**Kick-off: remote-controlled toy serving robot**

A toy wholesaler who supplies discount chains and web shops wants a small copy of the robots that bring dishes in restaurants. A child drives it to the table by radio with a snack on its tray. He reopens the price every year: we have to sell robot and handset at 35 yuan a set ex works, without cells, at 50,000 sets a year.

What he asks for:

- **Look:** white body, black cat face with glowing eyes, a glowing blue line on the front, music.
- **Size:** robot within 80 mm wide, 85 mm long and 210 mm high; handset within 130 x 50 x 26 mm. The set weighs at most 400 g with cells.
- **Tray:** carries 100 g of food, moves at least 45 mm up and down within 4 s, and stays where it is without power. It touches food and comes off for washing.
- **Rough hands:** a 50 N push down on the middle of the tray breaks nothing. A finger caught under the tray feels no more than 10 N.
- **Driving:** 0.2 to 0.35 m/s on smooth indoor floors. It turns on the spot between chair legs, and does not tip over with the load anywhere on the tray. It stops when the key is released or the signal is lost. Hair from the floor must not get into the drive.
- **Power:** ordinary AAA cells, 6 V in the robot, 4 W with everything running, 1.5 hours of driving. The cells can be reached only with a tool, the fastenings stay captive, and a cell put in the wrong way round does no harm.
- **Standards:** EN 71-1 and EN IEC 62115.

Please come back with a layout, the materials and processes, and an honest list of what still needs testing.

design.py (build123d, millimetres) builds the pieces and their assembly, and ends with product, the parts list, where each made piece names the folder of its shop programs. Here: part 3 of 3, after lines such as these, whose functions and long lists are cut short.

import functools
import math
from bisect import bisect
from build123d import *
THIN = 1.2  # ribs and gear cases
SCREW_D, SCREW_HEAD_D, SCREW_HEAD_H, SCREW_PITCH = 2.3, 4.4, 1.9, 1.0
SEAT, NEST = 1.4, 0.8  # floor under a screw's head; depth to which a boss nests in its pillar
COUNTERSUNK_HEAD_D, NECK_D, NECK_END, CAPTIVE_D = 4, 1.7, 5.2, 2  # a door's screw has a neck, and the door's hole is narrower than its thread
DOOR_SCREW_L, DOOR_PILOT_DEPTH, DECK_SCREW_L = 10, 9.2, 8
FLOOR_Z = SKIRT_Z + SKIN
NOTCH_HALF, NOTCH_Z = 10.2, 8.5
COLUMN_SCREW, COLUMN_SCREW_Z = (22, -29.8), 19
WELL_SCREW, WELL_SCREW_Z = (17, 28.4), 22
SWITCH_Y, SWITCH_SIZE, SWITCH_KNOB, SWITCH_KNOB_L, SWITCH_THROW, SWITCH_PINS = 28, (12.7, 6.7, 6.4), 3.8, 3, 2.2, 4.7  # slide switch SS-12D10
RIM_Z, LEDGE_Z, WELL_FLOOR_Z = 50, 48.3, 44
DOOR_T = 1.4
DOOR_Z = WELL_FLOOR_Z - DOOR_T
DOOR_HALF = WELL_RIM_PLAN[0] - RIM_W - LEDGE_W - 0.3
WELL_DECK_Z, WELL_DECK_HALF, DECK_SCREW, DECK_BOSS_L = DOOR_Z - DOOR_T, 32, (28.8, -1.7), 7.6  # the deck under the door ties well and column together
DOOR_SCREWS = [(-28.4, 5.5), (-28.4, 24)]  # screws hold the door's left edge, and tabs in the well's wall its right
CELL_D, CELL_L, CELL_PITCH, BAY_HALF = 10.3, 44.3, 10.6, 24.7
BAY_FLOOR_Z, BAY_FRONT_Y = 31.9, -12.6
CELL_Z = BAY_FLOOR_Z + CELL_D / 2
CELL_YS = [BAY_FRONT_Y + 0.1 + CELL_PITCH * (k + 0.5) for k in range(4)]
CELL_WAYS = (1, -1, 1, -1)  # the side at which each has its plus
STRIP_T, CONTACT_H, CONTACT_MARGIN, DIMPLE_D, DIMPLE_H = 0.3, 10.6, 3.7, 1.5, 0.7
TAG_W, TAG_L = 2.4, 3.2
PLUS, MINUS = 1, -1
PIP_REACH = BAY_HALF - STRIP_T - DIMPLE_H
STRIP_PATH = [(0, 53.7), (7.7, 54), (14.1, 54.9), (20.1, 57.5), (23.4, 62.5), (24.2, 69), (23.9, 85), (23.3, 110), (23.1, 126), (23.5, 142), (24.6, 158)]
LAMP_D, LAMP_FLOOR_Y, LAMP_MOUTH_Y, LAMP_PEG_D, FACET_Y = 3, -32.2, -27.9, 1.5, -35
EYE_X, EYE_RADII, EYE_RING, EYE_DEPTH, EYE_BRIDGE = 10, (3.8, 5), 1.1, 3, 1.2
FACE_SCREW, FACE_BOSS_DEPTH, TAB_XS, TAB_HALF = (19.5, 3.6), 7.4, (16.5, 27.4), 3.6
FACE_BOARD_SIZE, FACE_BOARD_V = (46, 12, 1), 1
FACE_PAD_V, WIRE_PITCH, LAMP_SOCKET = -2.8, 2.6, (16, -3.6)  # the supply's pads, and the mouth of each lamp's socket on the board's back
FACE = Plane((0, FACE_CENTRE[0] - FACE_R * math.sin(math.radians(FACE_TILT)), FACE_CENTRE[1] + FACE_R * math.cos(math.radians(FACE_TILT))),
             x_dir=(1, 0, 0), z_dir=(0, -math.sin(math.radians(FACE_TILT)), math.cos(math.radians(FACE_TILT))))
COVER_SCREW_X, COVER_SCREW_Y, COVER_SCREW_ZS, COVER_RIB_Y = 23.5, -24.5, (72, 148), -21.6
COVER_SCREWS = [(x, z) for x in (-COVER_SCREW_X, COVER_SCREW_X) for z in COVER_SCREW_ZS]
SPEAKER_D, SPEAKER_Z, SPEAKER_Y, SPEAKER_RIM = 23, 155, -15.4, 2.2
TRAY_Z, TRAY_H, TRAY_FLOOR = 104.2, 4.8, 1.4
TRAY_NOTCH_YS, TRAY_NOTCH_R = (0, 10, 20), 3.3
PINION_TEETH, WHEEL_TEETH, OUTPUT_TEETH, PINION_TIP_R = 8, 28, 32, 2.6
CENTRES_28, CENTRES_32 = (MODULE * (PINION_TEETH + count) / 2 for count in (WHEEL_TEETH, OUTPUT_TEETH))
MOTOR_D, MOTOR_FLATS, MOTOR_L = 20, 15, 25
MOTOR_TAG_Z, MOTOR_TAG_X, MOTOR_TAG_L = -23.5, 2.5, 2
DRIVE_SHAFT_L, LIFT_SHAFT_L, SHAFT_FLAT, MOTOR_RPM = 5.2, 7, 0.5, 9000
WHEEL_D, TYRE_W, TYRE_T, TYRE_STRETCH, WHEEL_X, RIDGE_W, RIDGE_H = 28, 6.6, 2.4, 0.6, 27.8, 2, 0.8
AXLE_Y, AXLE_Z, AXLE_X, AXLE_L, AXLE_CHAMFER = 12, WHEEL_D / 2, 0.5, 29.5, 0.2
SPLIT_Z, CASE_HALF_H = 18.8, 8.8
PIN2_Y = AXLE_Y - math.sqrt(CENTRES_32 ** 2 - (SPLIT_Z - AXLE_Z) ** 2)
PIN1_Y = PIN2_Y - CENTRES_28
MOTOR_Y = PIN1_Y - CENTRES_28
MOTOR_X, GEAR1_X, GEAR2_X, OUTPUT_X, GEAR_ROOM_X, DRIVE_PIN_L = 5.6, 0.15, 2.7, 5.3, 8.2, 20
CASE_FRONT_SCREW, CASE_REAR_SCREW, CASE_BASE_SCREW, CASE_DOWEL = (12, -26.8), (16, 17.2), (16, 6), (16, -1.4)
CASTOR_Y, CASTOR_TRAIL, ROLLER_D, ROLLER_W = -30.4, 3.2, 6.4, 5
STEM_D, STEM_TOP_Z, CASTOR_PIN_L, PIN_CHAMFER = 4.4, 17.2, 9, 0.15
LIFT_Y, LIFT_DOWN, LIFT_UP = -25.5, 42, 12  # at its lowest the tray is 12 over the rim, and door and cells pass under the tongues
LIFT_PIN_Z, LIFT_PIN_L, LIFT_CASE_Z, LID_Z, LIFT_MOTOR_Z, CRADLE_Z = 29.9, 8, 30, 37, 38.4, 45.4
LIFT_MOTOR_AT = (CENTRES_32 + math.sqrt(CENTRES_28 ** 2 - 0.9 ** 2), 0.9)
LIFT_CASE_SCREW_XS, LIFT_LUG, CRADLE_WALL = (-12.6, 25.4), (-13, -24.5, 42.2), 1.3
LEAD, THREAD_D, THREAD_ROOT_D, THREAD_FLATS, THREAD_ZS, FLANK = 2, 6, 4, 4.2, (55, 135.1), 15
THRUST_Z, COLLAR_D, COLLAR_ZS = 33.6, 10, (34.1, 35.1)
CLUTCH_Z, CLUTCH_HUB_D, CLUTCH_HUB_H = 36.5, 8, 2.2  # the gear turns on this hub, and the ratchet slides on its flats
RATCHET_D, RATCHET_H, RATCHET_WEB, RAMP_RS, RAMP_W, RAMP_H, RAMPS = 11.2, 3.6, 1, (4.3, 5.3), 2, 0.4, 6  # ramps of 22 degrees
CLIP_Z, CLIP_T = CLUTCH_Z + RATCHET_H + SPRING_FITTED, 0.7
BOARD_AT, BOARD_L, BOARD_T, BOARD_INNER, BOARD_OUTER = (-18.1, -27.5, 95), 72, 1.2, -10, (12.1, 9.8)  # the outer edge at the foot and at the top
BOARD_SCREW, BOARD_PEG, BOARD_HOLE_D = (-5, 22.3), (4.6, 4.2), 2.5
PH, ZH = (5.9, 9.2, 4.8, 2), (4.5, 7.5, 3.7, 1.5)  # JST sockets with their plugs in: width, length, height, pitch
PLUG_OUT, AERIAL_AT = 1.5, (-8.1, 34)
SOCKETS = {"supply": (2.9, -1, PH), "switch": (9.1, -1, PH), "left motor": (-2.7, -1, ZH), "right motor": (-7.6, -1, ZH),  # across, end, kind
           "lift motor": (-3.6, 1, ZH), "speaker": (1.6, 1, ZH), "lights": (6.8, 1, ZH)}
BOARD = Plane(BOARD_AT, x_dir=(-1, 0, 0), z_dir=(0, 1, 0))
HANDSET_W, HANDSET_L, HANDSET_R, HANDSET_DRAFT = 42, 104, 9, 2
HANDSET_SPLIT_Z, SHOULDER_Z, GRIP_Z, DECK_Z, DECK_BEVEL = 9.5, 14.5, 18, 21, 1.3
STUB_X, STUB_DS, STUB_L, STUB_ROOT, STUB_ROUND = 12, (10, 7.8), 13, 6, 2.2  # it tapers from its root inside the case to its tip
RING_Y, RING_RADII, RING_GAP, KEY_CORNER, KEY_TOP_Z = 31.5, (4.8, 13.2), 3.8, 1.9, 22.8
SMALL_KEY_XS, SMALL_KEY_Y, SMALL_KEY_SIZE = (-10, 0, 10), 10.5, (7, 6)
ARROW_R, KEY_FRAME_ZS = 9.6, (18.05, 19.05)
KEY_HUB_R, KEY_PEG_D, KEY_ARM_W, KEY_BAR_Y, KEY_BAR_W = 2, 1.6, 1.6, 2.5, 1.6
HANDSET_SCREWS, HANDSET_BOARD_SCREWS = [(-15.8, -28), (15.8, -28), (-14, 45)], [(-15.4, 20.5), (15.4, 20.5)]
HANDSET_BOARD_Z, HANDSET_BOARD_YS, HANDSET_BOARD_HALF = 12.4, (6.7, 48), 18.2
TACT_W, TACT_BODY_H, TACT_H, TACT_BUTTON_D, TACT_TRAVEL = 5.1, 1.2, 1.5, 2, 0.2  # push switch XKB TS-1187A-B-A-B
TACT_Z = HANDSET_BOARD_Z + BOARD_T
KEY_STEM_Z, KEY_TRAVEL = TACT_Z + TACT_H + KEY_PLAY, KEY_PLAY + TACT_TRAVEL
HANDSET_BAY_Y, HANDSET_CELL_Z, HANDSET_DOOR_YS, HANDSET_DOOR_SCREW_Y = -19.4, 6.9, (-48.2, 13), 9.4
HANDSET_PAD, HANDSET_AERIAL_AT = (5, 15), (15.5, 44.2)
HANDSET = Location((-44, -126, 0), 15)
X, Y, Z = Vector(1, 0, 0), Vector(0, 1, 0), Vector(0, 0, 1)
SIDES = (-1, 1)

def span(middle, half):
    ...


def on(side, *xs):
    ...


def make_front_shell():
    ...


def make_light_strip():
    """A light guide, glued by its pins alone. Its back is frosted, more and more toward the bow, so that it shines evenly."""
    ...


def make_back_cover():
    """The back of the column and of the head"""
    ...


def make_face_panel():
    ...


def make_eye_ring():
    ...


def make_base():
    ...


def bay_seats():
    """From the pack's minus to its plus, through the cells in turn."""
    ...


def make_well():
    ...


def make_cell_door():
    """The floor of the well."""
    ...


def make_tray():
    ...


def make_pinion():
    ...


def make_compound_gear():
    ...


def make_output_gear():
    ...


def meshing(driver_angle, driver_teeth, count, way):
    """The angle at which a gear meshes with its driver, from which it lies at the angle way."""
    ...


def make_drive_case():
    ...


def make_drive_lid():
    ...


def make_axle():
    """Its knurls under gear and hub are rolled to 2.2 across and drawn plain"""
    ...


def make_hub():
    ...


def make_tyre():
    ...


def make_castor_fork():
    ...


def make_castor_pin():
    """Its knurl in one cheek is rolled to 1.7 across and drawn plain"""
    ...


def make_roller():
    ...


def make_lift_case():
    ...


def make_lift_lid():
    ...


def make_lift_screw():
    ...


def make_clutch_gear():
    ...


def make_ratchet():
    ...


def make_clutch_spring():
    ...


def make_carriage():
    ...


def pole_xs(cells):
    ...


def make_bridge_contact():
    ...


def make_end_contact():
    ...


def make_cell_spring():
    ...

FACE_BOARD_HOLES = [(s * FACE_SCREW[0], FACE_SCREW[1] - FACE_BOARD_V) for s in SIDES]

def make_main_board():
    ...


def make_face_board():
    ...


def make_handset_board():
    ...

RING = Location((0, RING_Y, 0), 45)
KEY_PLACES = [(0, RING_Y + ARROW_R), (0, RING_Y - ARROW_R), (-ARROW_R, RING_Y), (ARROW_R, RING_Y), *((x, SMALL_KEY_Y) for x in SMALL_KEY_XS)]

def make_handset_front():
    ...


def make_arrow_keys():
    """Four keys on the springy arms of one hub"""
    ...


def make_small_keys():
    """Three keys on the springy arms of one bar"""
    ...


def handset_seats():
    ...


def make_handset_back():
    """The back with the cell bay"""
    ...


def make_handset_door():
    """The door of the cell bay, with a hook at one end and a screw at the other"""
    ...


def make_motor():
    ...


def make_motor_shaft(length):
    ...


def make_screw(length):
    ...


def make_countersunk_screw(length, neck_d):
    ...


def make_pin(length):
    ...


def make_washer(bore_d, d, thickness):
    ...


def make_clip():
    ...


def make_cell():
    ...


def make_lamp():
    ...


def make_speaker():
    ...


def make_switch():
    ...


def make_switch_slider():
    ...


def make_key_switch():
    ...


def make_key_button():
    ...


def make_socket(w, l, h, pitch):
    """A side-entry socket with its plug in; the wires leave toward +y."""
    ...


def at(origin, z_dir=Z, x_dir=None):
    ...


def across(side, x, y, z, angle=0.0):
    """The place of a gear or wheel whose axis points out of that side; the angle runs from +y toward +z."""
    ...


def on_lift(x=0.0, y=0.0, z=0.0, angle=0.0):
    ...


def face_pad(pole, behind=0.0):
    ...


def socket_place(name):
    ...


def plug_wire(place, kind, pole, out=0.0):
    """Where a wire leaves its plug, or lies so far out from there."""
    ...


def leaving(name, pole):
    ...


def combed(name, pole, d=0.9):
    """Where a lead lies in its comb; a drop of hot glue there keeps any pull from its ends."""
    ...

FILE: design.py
def in_handset(x, y, z):
    return (HANDSET * Pos(x, y, z)).position


def wire(colour, *points, d=0.9):
    points = [Vector(p) for p in points]
    ways = [(b - a).normalized() for a, b in zip(points, points[1:])]
    ways = [(a + b).normalized() for a, b in zip(ways[:1] + ways, ways + ways[-1:])]
    return {"d": d, "finish": f"{colour} plastic", "through": [["chassis", p, w] for p, w in zip(points, ways)]}


def copies(name, *numbers):
    return [f"{name}-{n}" for n in numbers]


def put(names, way=None, travel=15):
    step = {"put": [names] if isinstance(names, str) else names}
    return step if way is None else {**step, "from": way, "travel": travel}


def moulded(folder, material, finish, **more):
    return {"folder": folder, "material": material, "finish": finish, **more}


if __name__ == "__main__":
    gear1_angle = meshing(0, PINION_TEETH, WHEEL_TEETH, 0)
    gear2_angle = meshing(gear1_angle, PINION_TEETH, WHEEL_TEETH, 0)
    output_angle = meshing(gear2_angle, PINION_TEETH, OUTPUT_TEETH, math.degrees(math.atan2(AXLE_Z - SPLIT_Z, AXLE_Y - PIN2_Y)))
    lift_gear_angle = meshing(0, OUTPUT_TEETH, PINION_TEETH, 0)
    lift_pinion_angle = meshing(lift_gear_angle, WHEEL_TEETH, PINION_TEETH, math.degrees(math.atan2(LIFT_MOTOR_AT[1], LIFT_MOTOR_AT[0] - CENTRES_32)))
    drive_motors = [at((s * MOTOR_X, MOTOR_Y, SPLIT_Z), -s * X, s * Z) for s in SIDES]
    lift_motor = on_lift(*LIFT_MOTOR_AT, LIFT_MOTOR_Z) * Rot(180, 0, 0)
    roller_at = (0, CASTOR_Y - CASTOR_TRAIL, ROLLER_D / 2)
    lamp_y = LAMP_MOUTH_Y + 1
    seats = [seat.location for seat, poles in bay_seats()] + [HANDSET * seat.location for seat, poles in handset_seats()]
    spring_xs = {k: pole_xs(len(poles))[poles.index(MINUS)] for k, (seat, poles) in enumerate(bay_seats() + handset_seats()) if MINUS in poles}
    face_board = FACE.location * Pos(0, FACE_BOARD_V, -FACE_BOSS_DEPTH - SEAT - FACE_BOARD_SIZE[2])
    lamp_sockets = [face_board * Plane((s * (LAMP_SOCKET[0] + PLUG_OUT), LAMP_SOCKET[1], 0), x_dir=s * Y, z_dir=-Z).location for s in SIDES]
    key_switches = [HANDSET * Pos(x, y, TACT_Z) for x, y in KEY_PLACES]

    pinion, compound_gear, output_gear, axle, hub, tyre = make_pinion(), make_compound_gear(), make_output_gear(), make_axle(), make_hub(), make_tyre()
    eye_ring, bridge_contact, end_contact, cell_spring = make_eye_ring(), make_bridge_contact(), make_end_contact(), make_cell_spring()
    motor, drive_shaft, drive_pin, cell, lamp = make_motor(), make_motor_shaft(DRIVE_SHAFT_L), make_pin(DRIVE_PIN_L), make_cell(), make_lamp()
    large_socket, small_socket, key_switch, key_button = make_socket(*PH), make_socket(*ZH), make_key_switch(), make_key_button()
    screw, short_screw, long_screw, door_screw, deck_screw = make_screw(8), make_screw(7), make_screw(16), make_countersunk_screw(DOOR_SCREW_L, NECK_D), make_countersunk_screw(DECK_SCREW_L, SCREW_D)

    assembly = Compound(children=[
        Location() * make_base(),  # Base-1
        Location() * make_front_shell(),  # Front shell-1
        Location() * make_back_cover(),  # Back cover-1
        Location() * make_well(),  # Well-1
        Location() * make_cell_door(),  # Cell door-1
        Location() * make_face_panel(),  # Face panel-1
        *[FACE.location * Pos(s * EYE_X, 0) * eye_ring for s in SIDES],  # Eye ring
        Location() * make_light_strip(),  # Light strip-1
        Location() * make_tray(),  # Tray-1
        Location() * make_drive_case(),  # Drive case-1
        Location() * make_drive_lid(),  # Drive lid-1
        *[place * motor for place in drive_motors],  # Drive motor
        *[at(place.position, -s * X, Y) * drive_shaft for s, place in zip(SIDES, drive_motors)],  # Drive motor shaft
        *[across(s, MOTOR_X - DRIVE_SHAFT_L, MOTOR_Y, SPLIT_Z) * pinion for s in SIDES],  # Pinion
        *[across(s, GEAR1_X, PIN1_Y, SPLIT_Z, gear1_angle) * compound_gear for s in SIDES],  # Compound gear
        *[across(s, GEAR2_X, PIN2_Y, SPLIT_Z, gear2_angle) * compound_gear for s in SIDES],  # Compound gear
        *[at((-DRIVE_PIN_L / 2, y, SPLIT_Z), X) * drive_pin for y in (PIN1_Y, PIN2_Y)],  # Gear pin
        *[across(s, OUTPUT_X, AXLE_Y, AXLE_Z, output_angle) * output_gear for s in SIDES],  # Output gear
        *[across(s, AXLE_X, AXLE_Y, AXLE_Z) * axle for s in SIDES],  # Half axle
        *[across(s, WHEEL_X, AXLE_Y, AXLE_Z) * hub for s in SIDES],  # Wheel hub
        *[across(s, WHEEL_X, AXLE_Y, AXLE_Z) * tyre for s in SIDES],  # Tyre
        Location((0, CASTOR_Y, 0)) * make_castor_fork(),  # Castor fork-1
        at(roller_at, X) * make_roller(),  # Castor roller-1
        at(Vector(roller_at) - X * CASTOR_PIN_L / 2, X) * make_castor_pin(),  # Castor pin-1
        Location((0, CASTOR_Y, STEM_TOP_Z)) * make_washer(2.7, 6, 0.5),  # Castor washer-1
        on_lift() * make_lift_case(),  # Lift case-1
        on_lift() * make_lift_lid(),  # Lift lid-1
        lift_motor * motor,  # Lift motor-1
        lift_motor * Rot(0, 0, -lift_pinion_angle) * make_motor_shaft(LIFT_SHAFT_L),  # Lift motor shaft-1
        on_lift(*LIFT_MOTOR_AT, LIFT_MOTOR_Z - LIFT_SHAFT_L, lift_pinion_angle) * pinion,  # Pinion-3
        on_lift(CENTRES_32, 0, LIFT_CASE_Z + THIN + 0.15, lift_gear_angle) * compound_gear,  # Compound gear-5
        on_lift(CENTRES_32, 0, LIFT_PIN_Z) * make_pin(LIFT_PIN_L),  # Short pin-1
        on_lift(z=THRUST_Z) * make_washer(3.2, 7, 0.5),  # Thrust washer-1
        on_lift() * make_lift_screw(),  # Lead screw-1
        on_lift() * make_clutch_gear(),  # Clutch gear-1
        on_lift() * make_ratchet(),  # Clutch ratchet-1
        on_lift(z=CLUTCH_Z + RATCHET_H) * make_clutch_spring(),  # Clutch spring-1
        on_lift(z=CLIP_Z) * make_clip(),  # Clutch clip-1
        Location() * make_carriage(),  # Carriage-1
        BOARD.location * make_main_board(),  # Main board-1
        *[socket_place(name) * large_socket for name in SOCKETS if SOCKETS[name][2] == PH],  # Supply plug
        *[socket_place(name) * small_socket for name in SOCKETS if SOCKETS[name][2] == ZH],  # Plug
        face_board * make_face_board(),  # Face board-1
        *[place * small_socket for place in lamp_sockets],  # Plug
        *[at((s * STRIP_PATH[-1][0], lamp_y, STRIP_PATH[-1][1]), -Y, s * Z) * lamp for s in SIDES],  # Strip LED
        at((0, SPEAKER_Y, SPEAKER_Z), -Y) * make_speaker(),  # Speaker-1
        Location((0, SWITCH_Y, FLOOR_Z)) * make_switch(),  # Power switch-1
        Location((SWITCH_THROW / 2, SWITCH_Y, FLOOR_Z)) * make_switch_slider(),  # Switch slider-1
        *[seats[k] * bridge_contact for k in (1, 2, 3, 5)],  # Bridge contact
        *[seats[k] * end_contact for k in (0, 4, 6, 7)],  # End contact
        *[seats[k] * Pos(x, CELL_D / 2, STRIP_T) * cell_spring for k, x in spring_xs.items()],  # Cell spring
        *[at((s * (PIP_REACH - CELL_L), y, CELL_Z), s * X) * cell for s, y in zip(CELL_WAYS, CELL_YS)],  # Cell
        *[HANDSET * at((s * CELL_PITCH / 2, HANDSET_BAY_Y + s * (PIP_REACH - CELL_L), HANDSET_CELL_Z), s * Y) * cell for s in SIDES],  # Cell
        HANDSET * make_handset_back(),  # Handset back-1
        HANDSET * make_handset_front(),  # Handset front-1
        HANDSET * RING * make_arrow_keys(),  # Arrow keys-1
        HANDSET * make_small_keys(),  # Small keys-1
        HANDSET * Pos(0, 0, HANDSET_BOARD_Z) * make_handset_board(),  # Handset board-1
        *[place * key_switch for place in key_switches],  # Key switch
        *[place * key_button for place in key_switches],  # Key switch button
        HANDSET * make_handset_door(),  # Handset door-1
        *[at((s * COLUMN_SCREW[0], COLUMN_SCREW[1], COLUMN_SCREW_Z - SEAT), -Z) * screw for s in SIDES],  # Screw
        *[at((s * WELL_SCREW[0], WELL_SCREW[1], WELL_SCREW_Z - SEAT), -Z) * screw for s in SIDES],  # Screw
        *[at((x, COVER_SCREW_Y + SEAT, z), Y) * screw for x, z in COVER_SCREWS],  # Screw
        *[at((s * CASE_FRONT_SCREW[0], CASE_FRONT_SCREW[1], SPLIT_Z + SEAT)) * screw for s in SIDES],  # Screw
        *[face_board * at((*hole, 0), -Z) * screw for hole in FACE_BOARD_HOLES],  # Screw
        at(Vector(LIFT_LUG) + Y * SEAT, Y) * screw,  # Screw-13

        *[at((s * CASE_BASE_SCREW[0], CASE_BASE_SCREW[1], SPLIT_Z - CASE_HALF_H - SEAT), -Z) * screw for s in SIDES],  # Screw
        Location((0, CASTOR_Y, STEM_TOP_Z + 0.5)) * screw,  # Screw-16
        *[HANDSET * at((x, y, HANDSET_SPLIT_Z - SEAT), -Z) * screw for x, y in HANDSET_SCREWS],  # Screw
        *[at((s * CASE_REAR_SCREW[0], CASE_REAR_SCREW[1], SPLIT_Z + CASE_HALF_H)) * long_screw for s in SIDES],  # Long screw
        *[at((x, LIFT_Y, LIFT_CASE_Z), -Z) * short_screw for x in LIFT_CASE_SCREW_XS],  # Short screw
        BOARD.location * Pos(*BOARD_SCREW, BOARD_T) * short_screw,  # Short screw-3
        *[HANDSET * at((x, y, HANDSET_BOARD_Z), -Z) * short_screw for x, y in HANDSET_BOARD_SCREWS],  # Short screw
        *[Location((s * DECK_SCREW[0], DECK_SCREW[1], DOOR_Z)) * deck_screw for s in SIDES],  # Deck screw
        *[Location((x, y, WELL_FLOOR_Z)) * door_screw for x, y in DOOR_SCREWS],  # Door screw
        HANDSET * at((0, HANDSET_DOOR_SCREW_Y, 0), -Z) * door_screw,  # Door screw-3
    ])

    first_stages, last_stage = WHEEL_TEETH / PINION_TEETH, OUTPUT_TEETH / PINION_TEETH
    wheel_ratio, lift_ratio = first_stages ** 2 * last_stage, first_stages * last_stage
    turns = 360 / LEAD  # degrees of the screw for each mm of lift
    sides = ((1, "left", -1), (2, "right", 1))  # as seen from the front
    white, black, blue, cream, pale = "white plastic", "black plastic", "#1e9be6 plastic", "#f0ead8 plastic", "#dfe8f0 plastic"
    drive_motor, lifting_motor = (f"130-size brushed DC motor 6 V 9000 rpm 0.25 A (0.9 A stalled) with 100 nF, D-cut shaft 2 x {l}" for l in (DRIVE_SHAFT_L, LIFT_SHAFT_L))
    slide_switch, push_switch = "slide switch SS-12D10 SPDT 30 V 2 A, knob 3 mm", "push switch XKB TS-1187A-B-A-B 5.1 x 5.1 x 1.5, 1.6 N, 12 V 50 mA"
    sprung_contacts = ["End contact-1", *copies("Bridge contact", 1, 2, 3, 4), "End contact-3"]
    handset_y, handset_x = in_handset(0, 1, 0) - HANDSET.position, in_handset(1, 0, 0) - HANDSET.position

    def tag(place, pole):
        return (place * Pos(pole * MOTOR_TAG_X, -MOTOR_FLATS / 2 - MOTOR_TAG_L + 0.3, MOTOR_TAG_Z)).position

    def contact_tag(k):
        return (seats[k] * Pos(0, 0.6 - TAG_L, STRIP_T / 2)).position

    def key(name, of, place, xs, ys, root, way, reach):
        """A key bends down about the middle of its arm; way points from there to its stem, which is reach away."""
        frame = Plane(HANDSET * place)
        return {"name": f"{name} key", "of": of, "box": [[min(xs), min(ys), KEY_STEM_Z - 0.5], [max(xs), max(ys), KEY_TOP_Z + 0.5]],
                "at": frame.from_local_coords((root.X, root.Y, sum(KEY_FRAME_ZS) / 2)), "axis": frame.from_local_coords(Z.cross(way)) - frame.origin,
                "range": [0, round(math.degrees(KEY_TRAVEL / reach), 1)]}

    arrow_root, small_root = (KEY_HUB_R + RING_RADII[0]) / 2, (KEY_BAR_Y + KEY_BAR_W / 2 + SMALL_KEY_Y - SMALL_KEY_SIZE[1] / 2) / 2
    keys = [
        *[key(name, "Arrow keys-1", RING, on(sx, RING_GAP / 2 - 0.2, RING_RADII[1] + 1), on(sy, RING_GAP / 2 - 0.2, RING_RADII[1] + 1),
              Vector(sx, sy).normalized() * arrow_root, Vector(sx, sy).normalized(), ARROW_R - arrow_root)
          for name, sx, sy in (("forward", 1, 1), ("back", -1, -1), ("left", -1, 1), ("right", 1, -1))],
        *[key(name, "Small keys-1", Location(), span(x, SMALL_KEY_SIZE[0] / 2 + 0.3), (small_root, SMALL_KEY_Y + SMALL_KEY_SIZE[1]), Vector(x, small_root), Y, SMALL_KEY_Y - small_root)
          for name, x in zip(("tray up", "tray down", "music"), SMALL_KEY_XS)],
    ]
    buttons = [(k, limb["name"].replace("key", "button"), limb["name"]) for k, limb in enumerate(keys, 1)]

    def press(name):
        return {"move": {limb["name"]: limb["range"][1] if limb["name"] == f"{name} key" else 0 for limb in keys}, "seconds": 0.1}

    def countersunk(name, thread_z, length):
        return {"bought": name, "material": "steel", "finish": "nickel", "grams": 0.25, "threads": [{"male": True, "d": SCREW_D, "pitch": -SCREW_PITCH, "from": [0, 0, thread_z], "to": [0, 0, -length]}]}

    # The leads of speaker and handset cells lie in loops, so that back cover and handset open with them on.
    poles, switch_top, under_bay = ((1, "red"), (-1, "black")), FLOOR_Z + SWITCH_SIZE[2] + 3.8, (SPLIT_Z + MOTOR_D / 2 + BAY_FLOOR_Z - THIN) / 2
    cables = [
        wire("red", *leaving("supply", 1), (-23, -25, 50.5), *combed("supply", 1, 1.1), (-24.3, -23.5, 35), (-21.8, -18, under_bay + 0.4), (-21, -12, under_bay), (-21, 15, under_bay),
             (-22, 21.5, under_bay - 0.3), contact_tag(4), d=1.1),
        wire("black", *leaving("supply", -1), (-24.6, -25, 50.5), *combed("supply", -1, 1.1), (-26.2, -23, 35), (-26, -17, under_bay + 0.4), (-25.8, -11, under_bay - 0.2), contact_tag(0), d=1.1),
        *[wire("red", *leaving("switch", p), (-28.5 + 0.7 * p, -25, 50), *combed("switch", p, 1.1), (-28 + 0.7 * p, -25.6 + 0.6 * p, 36.5), (-22 + 0.3 * p, -24.2 + 0.7 * p, 30.4), (-14 - 0.3 * p, -19 + 0.7 * p, under_bay - 0.3),
               (-6 - 0.6 * p, -5, under_bay), (x, 16, under_bay), (x, 23, under_bay - 1), (x, SWITCH_Y - 0.3, 23.5), (x, SWITCH_Y, switch_top), d=1.1) for p, x in ((1, 0), (-1, SWITCH_PINS))],
        *[wire(colour, *leaving("left motor", p), (-19 + 0.7 * p, -25.4, 50), *combed("left motor", p), (-25.4 + 0.6 * p, -28.4, 36), (-29 + 0.7 * p, -29.6, 29), (-29.2, -28.2 - 0.6 * p, 23 - 1.6 * p),
               tag(drive_motors[0], p)) for p, colour in poles],
        *[wire(colour, *leaving("right motor", p), (-15 + 0.8 * p, -25.4, 50), *combed("right motor", p), (-19.8 + 0.5 * p, -26.6, 34), (-18 + 0.4 * p, -26.2, 27 + 0.4 * p), (-12, -26, 24.6 + 0.55 * p),
               (10, -26, 24.6 + 0.55 * p), (18, -26, 24.2 + 0.7 * p), (25, -26.2, 21.6 + 1.8 * p), tag(drive_motors[1], p)) for p, colour in poles],
        *[wire(colour, *leaving("lift motor", p), (-12.5 - 0.5 * p, -25.5, 140 + 0.4 * p), (-6, -27, 143 + 0.5 * p), (8, -28, 143 + 0.5 * p), (17 + 0.6 * p, -27, 134), *combed("lift motor", p), (17.6 + 0.5 * p, -25, 80),
               (17.6 + 0.5 * p, -23.5, 72), (18.6 + 0.9 * p, -17.6, 67), tag(lift_motor, p)) for p, colour in poles],
        *[wire("white", *leaving("speaker", p), (-16.5 - 0.7 * p, -25.4, 141), *combed("speaker", -p)[::-1], (-12 - 0.4 * p, -27, 152.6 + 0.4 * p), (-7, -29.6, 154 + 0.5 * p), (6, -31.6, 153 + 0.5 * p), (11.5, -31, 153.5 + 0.5 * p), (13.6, -27.5, 154 + 0.5 * p),
               (11.5, -24, 154.5 + 0.5 * p), (6, -23.4, 155 + 0.5 * p), (-3, -24, 155 + 0.6 * p), (-7.6, -21.6, 155 + 1.6 * p), (-8.5, SPEAKER_Y - SPEAKER_RIM, SPEAKER_Z + 2 * p)) for p, colour in poles],
        *[wire(colour, *leaving("lights", p), (-20.6 - 0.7 * p, -25.4, 140.5), *combed("lights", -p)[::-1], (-14.5 - 0.5 * p, -25.6 - 0.5 * p, 156), (-7, -23.2 - 0.7 * p, 160.4), (-0.6 + 1.2 * p, -19.6 - 0.3 * p, 165),
               face_pad(p, 1), face_pad(p)) for p, colour in poles],
        *[wire(colour, *(plug_wire(place, ZH, p, out) for out in (0, 1.5)), (s * 23.5, -17.6 + 0.6 * s * p, 165.5 + 0.5 * s * p), (s * STRIP_PATH[-1][0], -18.6 + 0.5 * s * p, 160 - 0.8 * s * p),
               (s * STRIP_PATH[-1][0], lamp_y + 3.8, STRIP_PATH[-1][1] - 1.25 * s * p)) for s, place in zip(SIDES, lamp_sockets) for p, colour in poles],
        wire("white", *(BOARD.from_local_coords((AERIAL_AT[0], AERIAL_AT[1] + up, z)) for up, z in ((0, 0), (0.3, -1.5), (4, -4.5), (27, -5)))),
        *[wire(colour, contact_tag(k), *(in_handset(s * x, y, z) for x, y, z in ((7.4, 2.5, 15.2), (10.6, -7, 14.6), (9.8, -11.6, 14.6), (6.8, -13, 14.6), (3.8, -11.6, 14.6), (2.9, -7, 14.8), (3, 1, 16.2), (4.6, 7.6, 17),
                                                                                 (5, 12.4, 17), (*HANDSET_PAD, TACT_Z))), d=0.7) for k, s, colour in ((6, -1, "black"), (7, 1, "red"))],
        wire("white", *(in_handset(*p) for p in ((*HANDSET_AERIAL_AT, HANDSET_BOARD_Z), (16, 43.4, 8.4), (15.6, 43.8, 4.8), (13.8, 46, 3.8), (12.4, 48.2, 5.8), (STUB_X, 51.5, 8.8), (STUB_X, 55, HANDSET_SPLIT_Z),
                                                 (STUB_X, HANDSET_L / 2 + STUB_L - 2.5, HANDSET_SPLIT_Z))), d=0.7),
    ]

    product = {
        "name": "Toy food delivery robot",
        "yearly": 50000,
        "pieces": {
            "Base": moulded("base", "ABS", white), "Front shell": moulded("front_shell", "ABS", white), "Back cover": moulded("back_cover", "ABS", white),
            "Well": moulded("well", "ABS", white), "Cell door": moulded("cell_door", "ABS", white), "Face panel": moulded("face_panel", "ABS", black),
            "Eye ring": moulded("eye_ring", "PS", blue), "Light strip": moulded("light_strip", "PS", blue),
            "Tray": moulded("tray", "copolyester", black),  # food grade
            "Drive case": moulded("drive_case", "ABS", black), "Drive lid": moulded("drive_lid", "ABS", black),
            "Pinion": moulded("pinion", "acetal (POM)", cream), "Compound gear": moulded("compound_gear", "acetal (POM)", cream),
            "Output gear": moulded("output_gear", "acetal (POM)", cream), "Wheel hub": moulded("hub", "ABS", white), "Tyre": moulded("tyre", "TPE", "black rubber"),
            "Half axle": {"folder": "axle", "material": "cold-heading steel C10C", "finish": "nickel"},
            "Castor pin": {"folder": "castor_pin", "material": "cold-heading steel C10C", "finish": "nickel"},
            "Castor fork": moulded("castor_fork", "acetal (POM)", white), "Castor roller": moulded("roller", "PA6", white),
            "Lift case": moulded("lift_case", "PA6", black), "Lift lid": moulded("lift_lid", "ABS", black), "Lead screw": moulded("lift_screw", "acetal (POM)", cream),
            "Clutch gear": moulded("clutch_gear", "acetal (POM)", cream), "Clutch ratchet": moulded("ratchet", "PA6", white),
            "Clutch spring": {"folder": "clutch_spring", "material": "stainless steel 304", "finish": "steel"}, "Carriage": moulded("carriage", "PA6", white),
            "Bridge contact": {"folder": "bridge_contact", "material": "steel DC01", "finish": "nickel"},
            "End contact": {"folder": "end_contact", "material": "steel DC01", "finish": "nickel"},
            "Cell spring": {"folder": "cell_spring", "material": "spring steel", "finish": "nickel", "flexible": True},
            **{name: {"folder": folder, "material": "FR4", "finish": "green plastic"} for name, folder in
               (("Main board", "main_board"), ("Face board", "face_board"), ("Handset board", "handset_board"))},
            "Handset back": moulded("handset_back", "ABS", white), "Handset front": moulded("handset_front", "ABS", white),
            "Handset door": moulded("handset_door", "ABS", white), "Arrow keys": moulded("arrow_keys", "ABS", pale), "Small keys": moulded("small_keys", "ABS", pale),
            "Drive motor": {"bought": drive_motor, "material": "steel", "finish": "zinc steel", "grams": 16.2},
            "Drive motor shaft": {"bought": drive_motor, "material": "steel", "finish": "steel", "grams": 0.8},
            "Lift motor": {"bought": lifting_motor, "material": "steel", "finish": "zinc steel", "grams": 16.2},
            "Lift motor shaft": {"bought": lifting_motor, "material": "steel", "finish": "steel", "grams": 0.8},
            "Power switch": {"bought": slide_switch, "material": "steel", "finish": "zinc steel", "grams": 0.8},
            "Switch slider": {"bought": slide_switch, "material": "acetal (POM)", "finish": black, "grams": 0.1},
            "Key switch": {"bought": push_switch, "material": "steel", "finish": "nickel", "grams": 0.05},
            "Key switch button": {"bought": push_switch, "material": "brass C260", "finish": "brass", "grams": 0.02},
            "Speaker": {"bought": "speaker 23 mm 32 ohm 0.5 W", "material": "steel", "finish": "zinc steel", "grams": 4},
            "Supply plug": {"bought": "JST PH 2-pole side-entry socket with keyed plug, 2 A", "material": "PA6", "finish": white, "grams": 0.3},
            "Plug": {"bought": "JST ZH 2-pole side-entry socket with keyed plug, 1 A", "material": "PA6", "finish": white, "grams": 0.15},
            "Strip LED": {"bought": "LED 3", "finish": blue}, "Cell": {"bought": "CELL AAA", "grams": 11.5},
            "Gear pin": {"bought": f"ISO2338 1.5x{DRIVE_PIN_L}"}, "Short pin": {"bought": f"ISO2338 1.5x{LIFT_PIN_L}"},
            "Castor washer": {"bought": "ISO7089 M2.5"}, "Thrust washer": {"bought": "ISO7089 M3"}, "Clutch clip": {"bought": "DIN6799 4"},
            "Screw": {"bought": "TAPPING 2.3x8"}, "Short screw": {"bought": "TAPPING 2.3x7"}, "Long screw": {"bought": "TAPPING 2.3x16"},
            "Door screw": countersunk(f"captive countersunk thread-forming screw 2.3 x {DOOR_SCREW_L}, cross recess", -NECK_END, DOOR_SCREW_L),
            "Deck screw": countersunk(f"countersunk thread-forming screw 2.3 x {DECK_SCREW_L}, cross recess", -1, DECK_SCREW_L),
        },
        "bodies": {
            "chassis": ["Base-1"],
            **{f"{side} wheel": [f"{name}-{k}" for name in ("Half axle", "Output gear", "Wheel hub", "Tyre")] for k, side, s in sides},
            **{f"{side} second gear": [f"Compound gear-{k + 2}"] for k, side, s in sides},
            **{f"{side} first gear": [f"Compound gear-{k}"] for k, side, s in sides},
            **{f"{side} rotor": [f"Drive motor shaft-{k}", f"Pinion-{k}"] for k, side, s in sides},
            "carriage": ["Carriage-1", "Tray-1"],
            # The clutch gear turns with the screw only until the ratchet slips, at a stop or on a finger
            "screw": ["Lead screw-1", "Clutch gear-1", "Clutch ratchet-1", "Clutch spring-1", "Clutch clip-1"],
            "lift gear": ["Compound gear-5"], "lift rotor": ["Lift motor shaft-1", "Pinion-3"],
            "castor": ["Castor fork-1", "Castor pin-1", "Castor washer-1", "Screw-16"], "roller": ["Castor roller-1"], "slider": ["Switch slider-1"],
            **{name: [f"Key switch button-{k}"] for k, name, cap in buttons},
        },
        "joins": [
            *[[f"{a}-{k}", f"{b}-{k}", "press"] for k in (1, 2) for a, b in
              (("Pinion", "Drive motor shaft"), ("Output gear", "Half axle"), ("Wheel hub", "Half axle"), ("Tyre", "Wheel hub"))],  # the tyre is stretched over a ridge
            ["Pinion-3", "Lift motor shaft-1", "press"], ["Castor pin-1", "Castor fork-1", "press"], ["Tray-1", "Carriage-1", "snap"],
            ["Light strip-1", "Front shell-1", "glue"], ["Speaker-1", "Back cover-1", "glue"],
            ["Arrow keys-1", "Handset front-1", "glue"], ["Small keys-1", "Handset front-1", "glue"],
            *[[f"Eye ring-{k}", "Face panel-1", "glue"] for k in (1, 2)], *[[f"Strip LED-{k}", "Front shell-1", "glue"] for k in (1, 2)],
            *[[plug, "Main board-1", "solder"] for plug in (*copies("Supply plug", 1, 2), *copies("Plug", 1, 2, 3, 4, 5))],
            *[[plug, "Face board-1", "solder"] for plug in copies("Plug", 6, 7)], *[[f"Key switch-{k}", "Handset board-1", "solder"] for k, name, cap in buttons],
            *[[f"Cell spring-{k}", contact, "solder"] for k, contact in enumerate(sprung_contacts, 1)],
            # The contacts hold by their barbs, and the doors shut them in.
            *[[contact, "Well-1", "press"] for contact in (*copies("Bridge contact", 1, 2, 3), *copies("End contact", 1, 2))],
            *[[contact, "Handset back-1", "press"] for contact in ("Bridge contact-4", *copies("End contact", 3, 4))],
        ],
        "joints": [
            *[{"name": f"{side} {part}", "type": "hinge", "on": "chassis", "moves": f"{side} {part}", "at": [s * x, y, z], "axis": X} for k, side, s in sides for part, x, y, z in
              (("wheel", WHEEL_X, AXLE_Y, AXLE_Z), ("second gear", GEAR2_X, PIN2_Y, SPLIT_Z), ("first gear", GEAR1_X, PIN1_Y, SPLIT_Z), ("rotor", MOTOR_X, MOTOR_Y, SPLIT_Z))],
            {"name": "lift", "type": "slide", "on": "chassis", "moves": "carriage", "at": [0, LIFT_Y, TRAY_Z], "axis": Z, "range": [-LIFT_DOWN, LIFT_UP]},
            {"name": "screw", "type": "hinge", "on": "chassis", "moves": "screw", "at": [0, LIFT_Y, CLUTCH_Z], "axis": Z, "range": [-LIFT_UP * turns, LIFT_DOWN * turns]},
            *[{"name": name, "type": "hinge", "on": "chassis", "moves": name, "at": on_lift(*place, CLUTCH_Z).position, "axis": Z} for name, place in
              (("lift gear", (CENTRES_32, 0)), ("lift rotor", LIFT_MOTOR_AT))],
            {"name": "castor", "type": "hinge", "on": "chassis", "moves": "castor", "at": [0, CASTOR_Y, NOTCH_Z], "axis": Z},
            {"name": "roller", "type": "hinge", "on": "castor", "moves": "roller", "at": roller_at, "axis": X},
            {"name": "power", "type": "slide", "on": "chassis", "moves": "slider", "at": [SWITCH_THROW / 2, SWITCH_Y, FLOOR_Z], "axis": X, "range": [-SWITCH_THROW, 0],
             "holds_by": ["Power switch-1", "Switch slider-1"]},  # by the switch's own detent
            *[{"name": name, "type": "slide", "on": "chassis", "moves": name, "at": key_switches[k - 1].position + Z * TACT_H, "axis": Z, "range": [-TACT_TRAVEL, 0],
               "holds_by": [f"Key switch-{k}", f"Key switch button-{k}"]} for k, name, cap in buttons],  # by the switch's own dome
        ],
        "followers": [{"joint": name, "between": [f"Key switch button-{k}", cap], "toward": 1} for k, name, cap in buttons],
        "stops": [*[{"joint": "lift", "at": end, "between": ["Carriage-1", "Back cover-1"]} for end in (-LIFT_DOWN, LIFT_UP)],
                  *[{"joint": "power", "at": end, "between": ["Switch slider-1", "Power switch-1"]} for end in (-SWITCH_THROW, 0)],
                  *[{"joint": name, "at": end, "between": [f"Key switch button-{k}", f"Key switch-{k}"]} for k, name, cap in buttons for end in (-TACT_TRAVEL, 0)]],
        "couples": [
            *[{"follows": f"{side} {follows}", "drive": f"{side} {drive}", "ratio": -ratio, "between": pair} for k, side, s in sides for follows, drive, ratio, pair in
              (("second gear", "wheel", last_stage, [f"Compound gear-{k + 2}", f"Output gear-{k}"]),
               ("first gear", "second gear", first_stages, [f"Compound gear-{k}", f"Compound gear-{k + 2}"]),
               ("rotor", "first gear", first_stages, [f"Pinion-{k}", f"Compound gear-{k}"]))],
            {"follows": "lift", "drive": "screw", "ratio": -LEAD / 360, "between": ["Carriage-1", "Lead screw-1"]},
            {"follows": "lift gear", "drive": "screw", "ratio": -last_stage, "between": ["Compound gear-5", "Clutch gear-1"]},
            {"follows": "lift rotor", "drive": "lift gear", "ratio": -first_stages, "between": ["Pinion-3", "Compound gear-5"]},
        ],
        # On 6 V a motor gives 0.6 mN m running and 2.8 stalled. Wheels: 49:1 at 65%; speeding up at 2 m/s2 with 100 g asks 6 mN m of each.
        # Lift: 14:1 at 75%; 100 g asks 1.2 mN m, and the screw holds it without power. The greased clutch slips at 6.5 mN m, with under 8 N at the tray.
        "drives": [
            *[{"joint": f"{side} wheel", "by": [f"Drive motor-{k}", f"Drive motor shaft-{k}"], "rated": 0.019, "peak": 0.089, "speed": 6 * MOTOR_RPM / wheel_ratio} for k, side, s in sides],
            {"joint": "screw", "by": ["Lift motor-1", "Lift motor shaft-1"], "rated": 0.006, "peak": 0.0065, "speed": 6 * MOTOR_RPM / lift_ratio},
        ],
        "tools": [{"on": "Tray-1", "at": [0, TRAY_NOTCH_YS[1], TRAY_Z + TRAY_FLOOR], "payload_kg": 0.1}],
        "carries": [{"on": ["Tray-1"], "newtons": 1}],
        "rolls": {"along": -Y, "wheels": [["left wheel", "Tyre-1"], ["right wheel", "Tyre-2"], ["roller", "Castor roller-1"]]},
        "limbs": keys,
        "beside": ["Handset back-1"],
        # Rails: 6 V from four AAA cells, through the supply plug, resettable fuse F1, the power switch on its own plug, and a guard diode; 3.3 V, 30 mA, from the regulator.
        # Cells, bridge and fuse add 2.7 ohm to a motor's 6.7: one stalled draws 0.6 A, and all three starting at once, with lights and sound, 1.7 A of the rail's 2 A.
        # A clamp diode holds the rail under 9 V when the robot is pushed by hand and its motors generate.
        # Left and right motor: the two bridges of U2, 1 A each. Lift motor: one bridge of U3. Each has a resettable fuse that holds 0.25 A and trips at 0.5 A.
        # Speaker: the other bridge of U3, from sound chip U4. Face board and its two strip LEDs: 6 V, 55 mA, switched by Q1.
        # Each has its own keyed plug and pair of wires. The switch cuts everything; the motors stop when the signal ends.
        # Handset: a supply of its own, 3 V, 25 mA, from two AAA cells, by two soldered wires, a resettable fuse and a guard diode.
        # Each aerial is a 30 mm wire that runs away from its board: up into the head, and into the handset's stub.
        "cables": cables,
        "order": [
            *[step for k, side, s in sides for step in (
                {"group": f"{side} motor", "steps": [put([f"Drive motor-{k}", f"Drive motor shaft-{k}"]), put(f"Pinion-{k}", -s * X, 6)]},
                {"group": f"{side} axle", "steps": [put(f"Half axle-{k}"), put(f"Output gear-{k}", -s * X), put(f"Wheel hub-{k}", s * X), put(f"Tyre-{k}", s * X)]})],
            *[{"group": name, "steps": [put(f"Gear pin-{n}"), *[put(f"Compound gear-{k + 2 * n - 2}", s * X) for k, side, s in sides]]} for n, name in ((1, "first shaft"), (2, "second shaft"))],
            # Each shaft is gripped by its gears and dropped into its seats, from the axles forward; the gears that lie there roll into mesh.
            {"group": "drive", "steps": [put("Drive case-1"), *[put(f"@{name}", Z, 25) for name in ("left axle", "right axle", "second shaft", "first shaft", "left motor", "right motor")],
                                         put("Drive lid-1", Z, 25), put([*copies("Screw", 9, 10), *copies("Long screw", 1, 2)], Z, 20)]},
            {"group": "castor", "steps": [put("Castor fork-1"), put("Castor roller-1", -Z, 10), put("Castor pin-1", X, 12)]},
            {"group": "screw", "steps": [put("Lead screw-1"), put("Clutch gear-1", Z, 110), put("Clutch ratchet-1", Z, 110), put("Clutch spring-1", Z, 110), put("Clutch clip-1", -X, 10)]},
            {"group": "lift motor", "steps": [put(["Lift motor-1", "Lift motor shaft-1"]), put("Pinion-3", -Z, 6)]},
            {"group": "lift", "steps": [put("Lift case-1"), put("Short pin-1", Z), put("Compound gear-5", Z), put("Thrust washer-1", Z), put("@screw", Z),
                                        put("Lift lid-1", Z, 112), put(copies("Short screw", 1, 2), -Z, 10), put("@lift motor", Z, 20),
                                        {**put("Carriage-1", Z, 45), "lead": LEAD, "at": [0, LIFT_Y, 0]}]},
            {"group": "face", "steps": [put("Face panel-1"), put(copies("Eye ring", 1, 2), FACE.z_dir, 8)]},
            {"group": "board", "steps": [put("Main board-1"), *[put(name, Y, 10) for name in (*copies("Supply plug", 1, 2), *copies("Plug", 1, 2, 3, 4, 5))]]},
            {"group": "face board", "steps": [put("Face board-1"), put(copies("Plug", 6, 7), -FACE.z_dir, 10)]},
            {"group": "cover", "steps": [put("Back cover-1"), put("Speaker-1", -Y, 20)]},
            {"group": "column", "steps": [put("Front shell-1"), put("Light strip-1", -Y, 10), put(copies("Strip LED", 1, 2), Y, 40), put("@face", FACE.z_dir, 20),
                                          put("@face board", -FACE.z_dir, 40), put(copies("Screw", 11, 12), -FACE.z_dir, 40), put("@board", Y, 40), put("Short screw-3", Y, 40),
                                          {"put": ["@lift"], "path": [Y * 13.1, Y * 2.1 - X * 4.6, Y * 25]}, put("Screw-13", Y, 35)]},
            *[{"group": f"sprung contact {n}", "steps": [put(contact), put(f"Cell spring-{n}", Plane(seats[k]).z_dir, 5)]} for n, (k, contact) in enumerate(zip(spring_xs, sprung_contacts), 1)],
            {"group": "well", "steps": [put("Well-1"), *[put(f"@sprung contact {n}", Z, 25) for n in (1, 2, 3, 4)], put("End contact-2", Z, 25)]},
            {"group": "handset board", "steps": [put("Handset board-1"), *[put([f"Key switch-{k}", f"Key switch button-{k}"], Z, 5) for k, name, cap in buttons]]},
            {"group": "handset front", "steps": [put("Handset front-1"), put(["Arrow keys-1", "Small keys-1"], -Z, 20), put("@handset board", -Z, 15), put(copies("Short screw", 4, 5), -Z, 15)]},
            {"group": "handset", "steps": [put("Handset back-1"), *[put(f"@sprung contact {n}", -Z, 20) for n in (5, 6)], put("End contact-4", -Z, 20), put("@handset front", Z, 15),
                                           put(copies("Screw", 17, 18, 19), -Z, 20), *[put(name, -Z, 20) for name in copies("Cell", 5, 6)],
                                           {"put": ["Handset door-1"], "turn": {"at": in_handset(0, HANDSET_DOOR_YS[0], DOOR_T), "axis": handset_x, "angle": -8}, "path": [handset_y * 1.3, -Z * 12]},
                                           put("Door screw-3", -Z, 12)]},
            put("Base-1"), put(["Power switch-1", "Switch slider-1"], Z, 30), put("@castor", -Z, 20), put("Castor washer-1", Z, 20), put("Screw-16", Z, 20),
            put("@drive", Z, 35), put(copies("Screw", 14, 15), -Z, 20), put("@column", Z, 25), put(copies("Screw", 1, 2), -Z, 30),
            {"put": ["@well"], "path": [Z * 4.5, Y * 52]}, put(copies("Screw", 3, 4), -Z, 30), put(copies("Deck screw", 1, 2), Z, 20),
            # The leads are plugged in through the open back.
            {"put": ["@cover"], "path": [Y * 35.2, Z * 10, Y * 30]}, put(copies("Screw", 5, 6, 7, 8), Y, 30), *[put(name, Z, 25) for name in copies("Cell", 1, 2, 3, 4)],
            {"put": ["Cell door-1"], "turn": {"at": [DOOR_HALF, 0, WELL_FLOOR_Z], "axis": Y, "angle": 14}, "path": [Z * 0.35 - X * 1.4, Z * 8, Y * 50]},
            put(copies("Door screw", 1, 2), Z, 15),
            put("Tray-1", Y, 40), put("@handset", Z, 25),
        ],
        "show": [{"light": True, "seconds": 0.3}, press("back"), {"move": {"roll": -90}, "seconds": 1}, press("tray down"), {"move": {"screw": LIFT_DOWN * turns}, "seconds": 2},
                 press("tray up"), {"move": {"screw": 0}, "seconds": 2}, press("forward"), {"move": {"castor": 180}, "seconds": 0.3}, {"move": {"roll": 0}, "seconds": 1}, press(None)],
        # It takes 4 W with all three motors loaded; driving takes 2.3 W, and the 1.5 hours are for that.
        "spec": {"size": [None, None, 190], "grams": 340, "volts": 6, "watts": 4, "run_hours": 1.5,
                 "loads": [{"on": "Tray-1", "newtons": 50, "way": -Z, "at": [0, TRAY_NOTCH_YS[1], TRAY_Z + TRAY_FLOOR]}],  # a hand's push
                 "work": [{"drive": "screw", "by": "motor", "out": "lift", "travel": LIFT_DOWN + LIFT_UP, "newtons": 1.1, "rated": 6}]},
    }
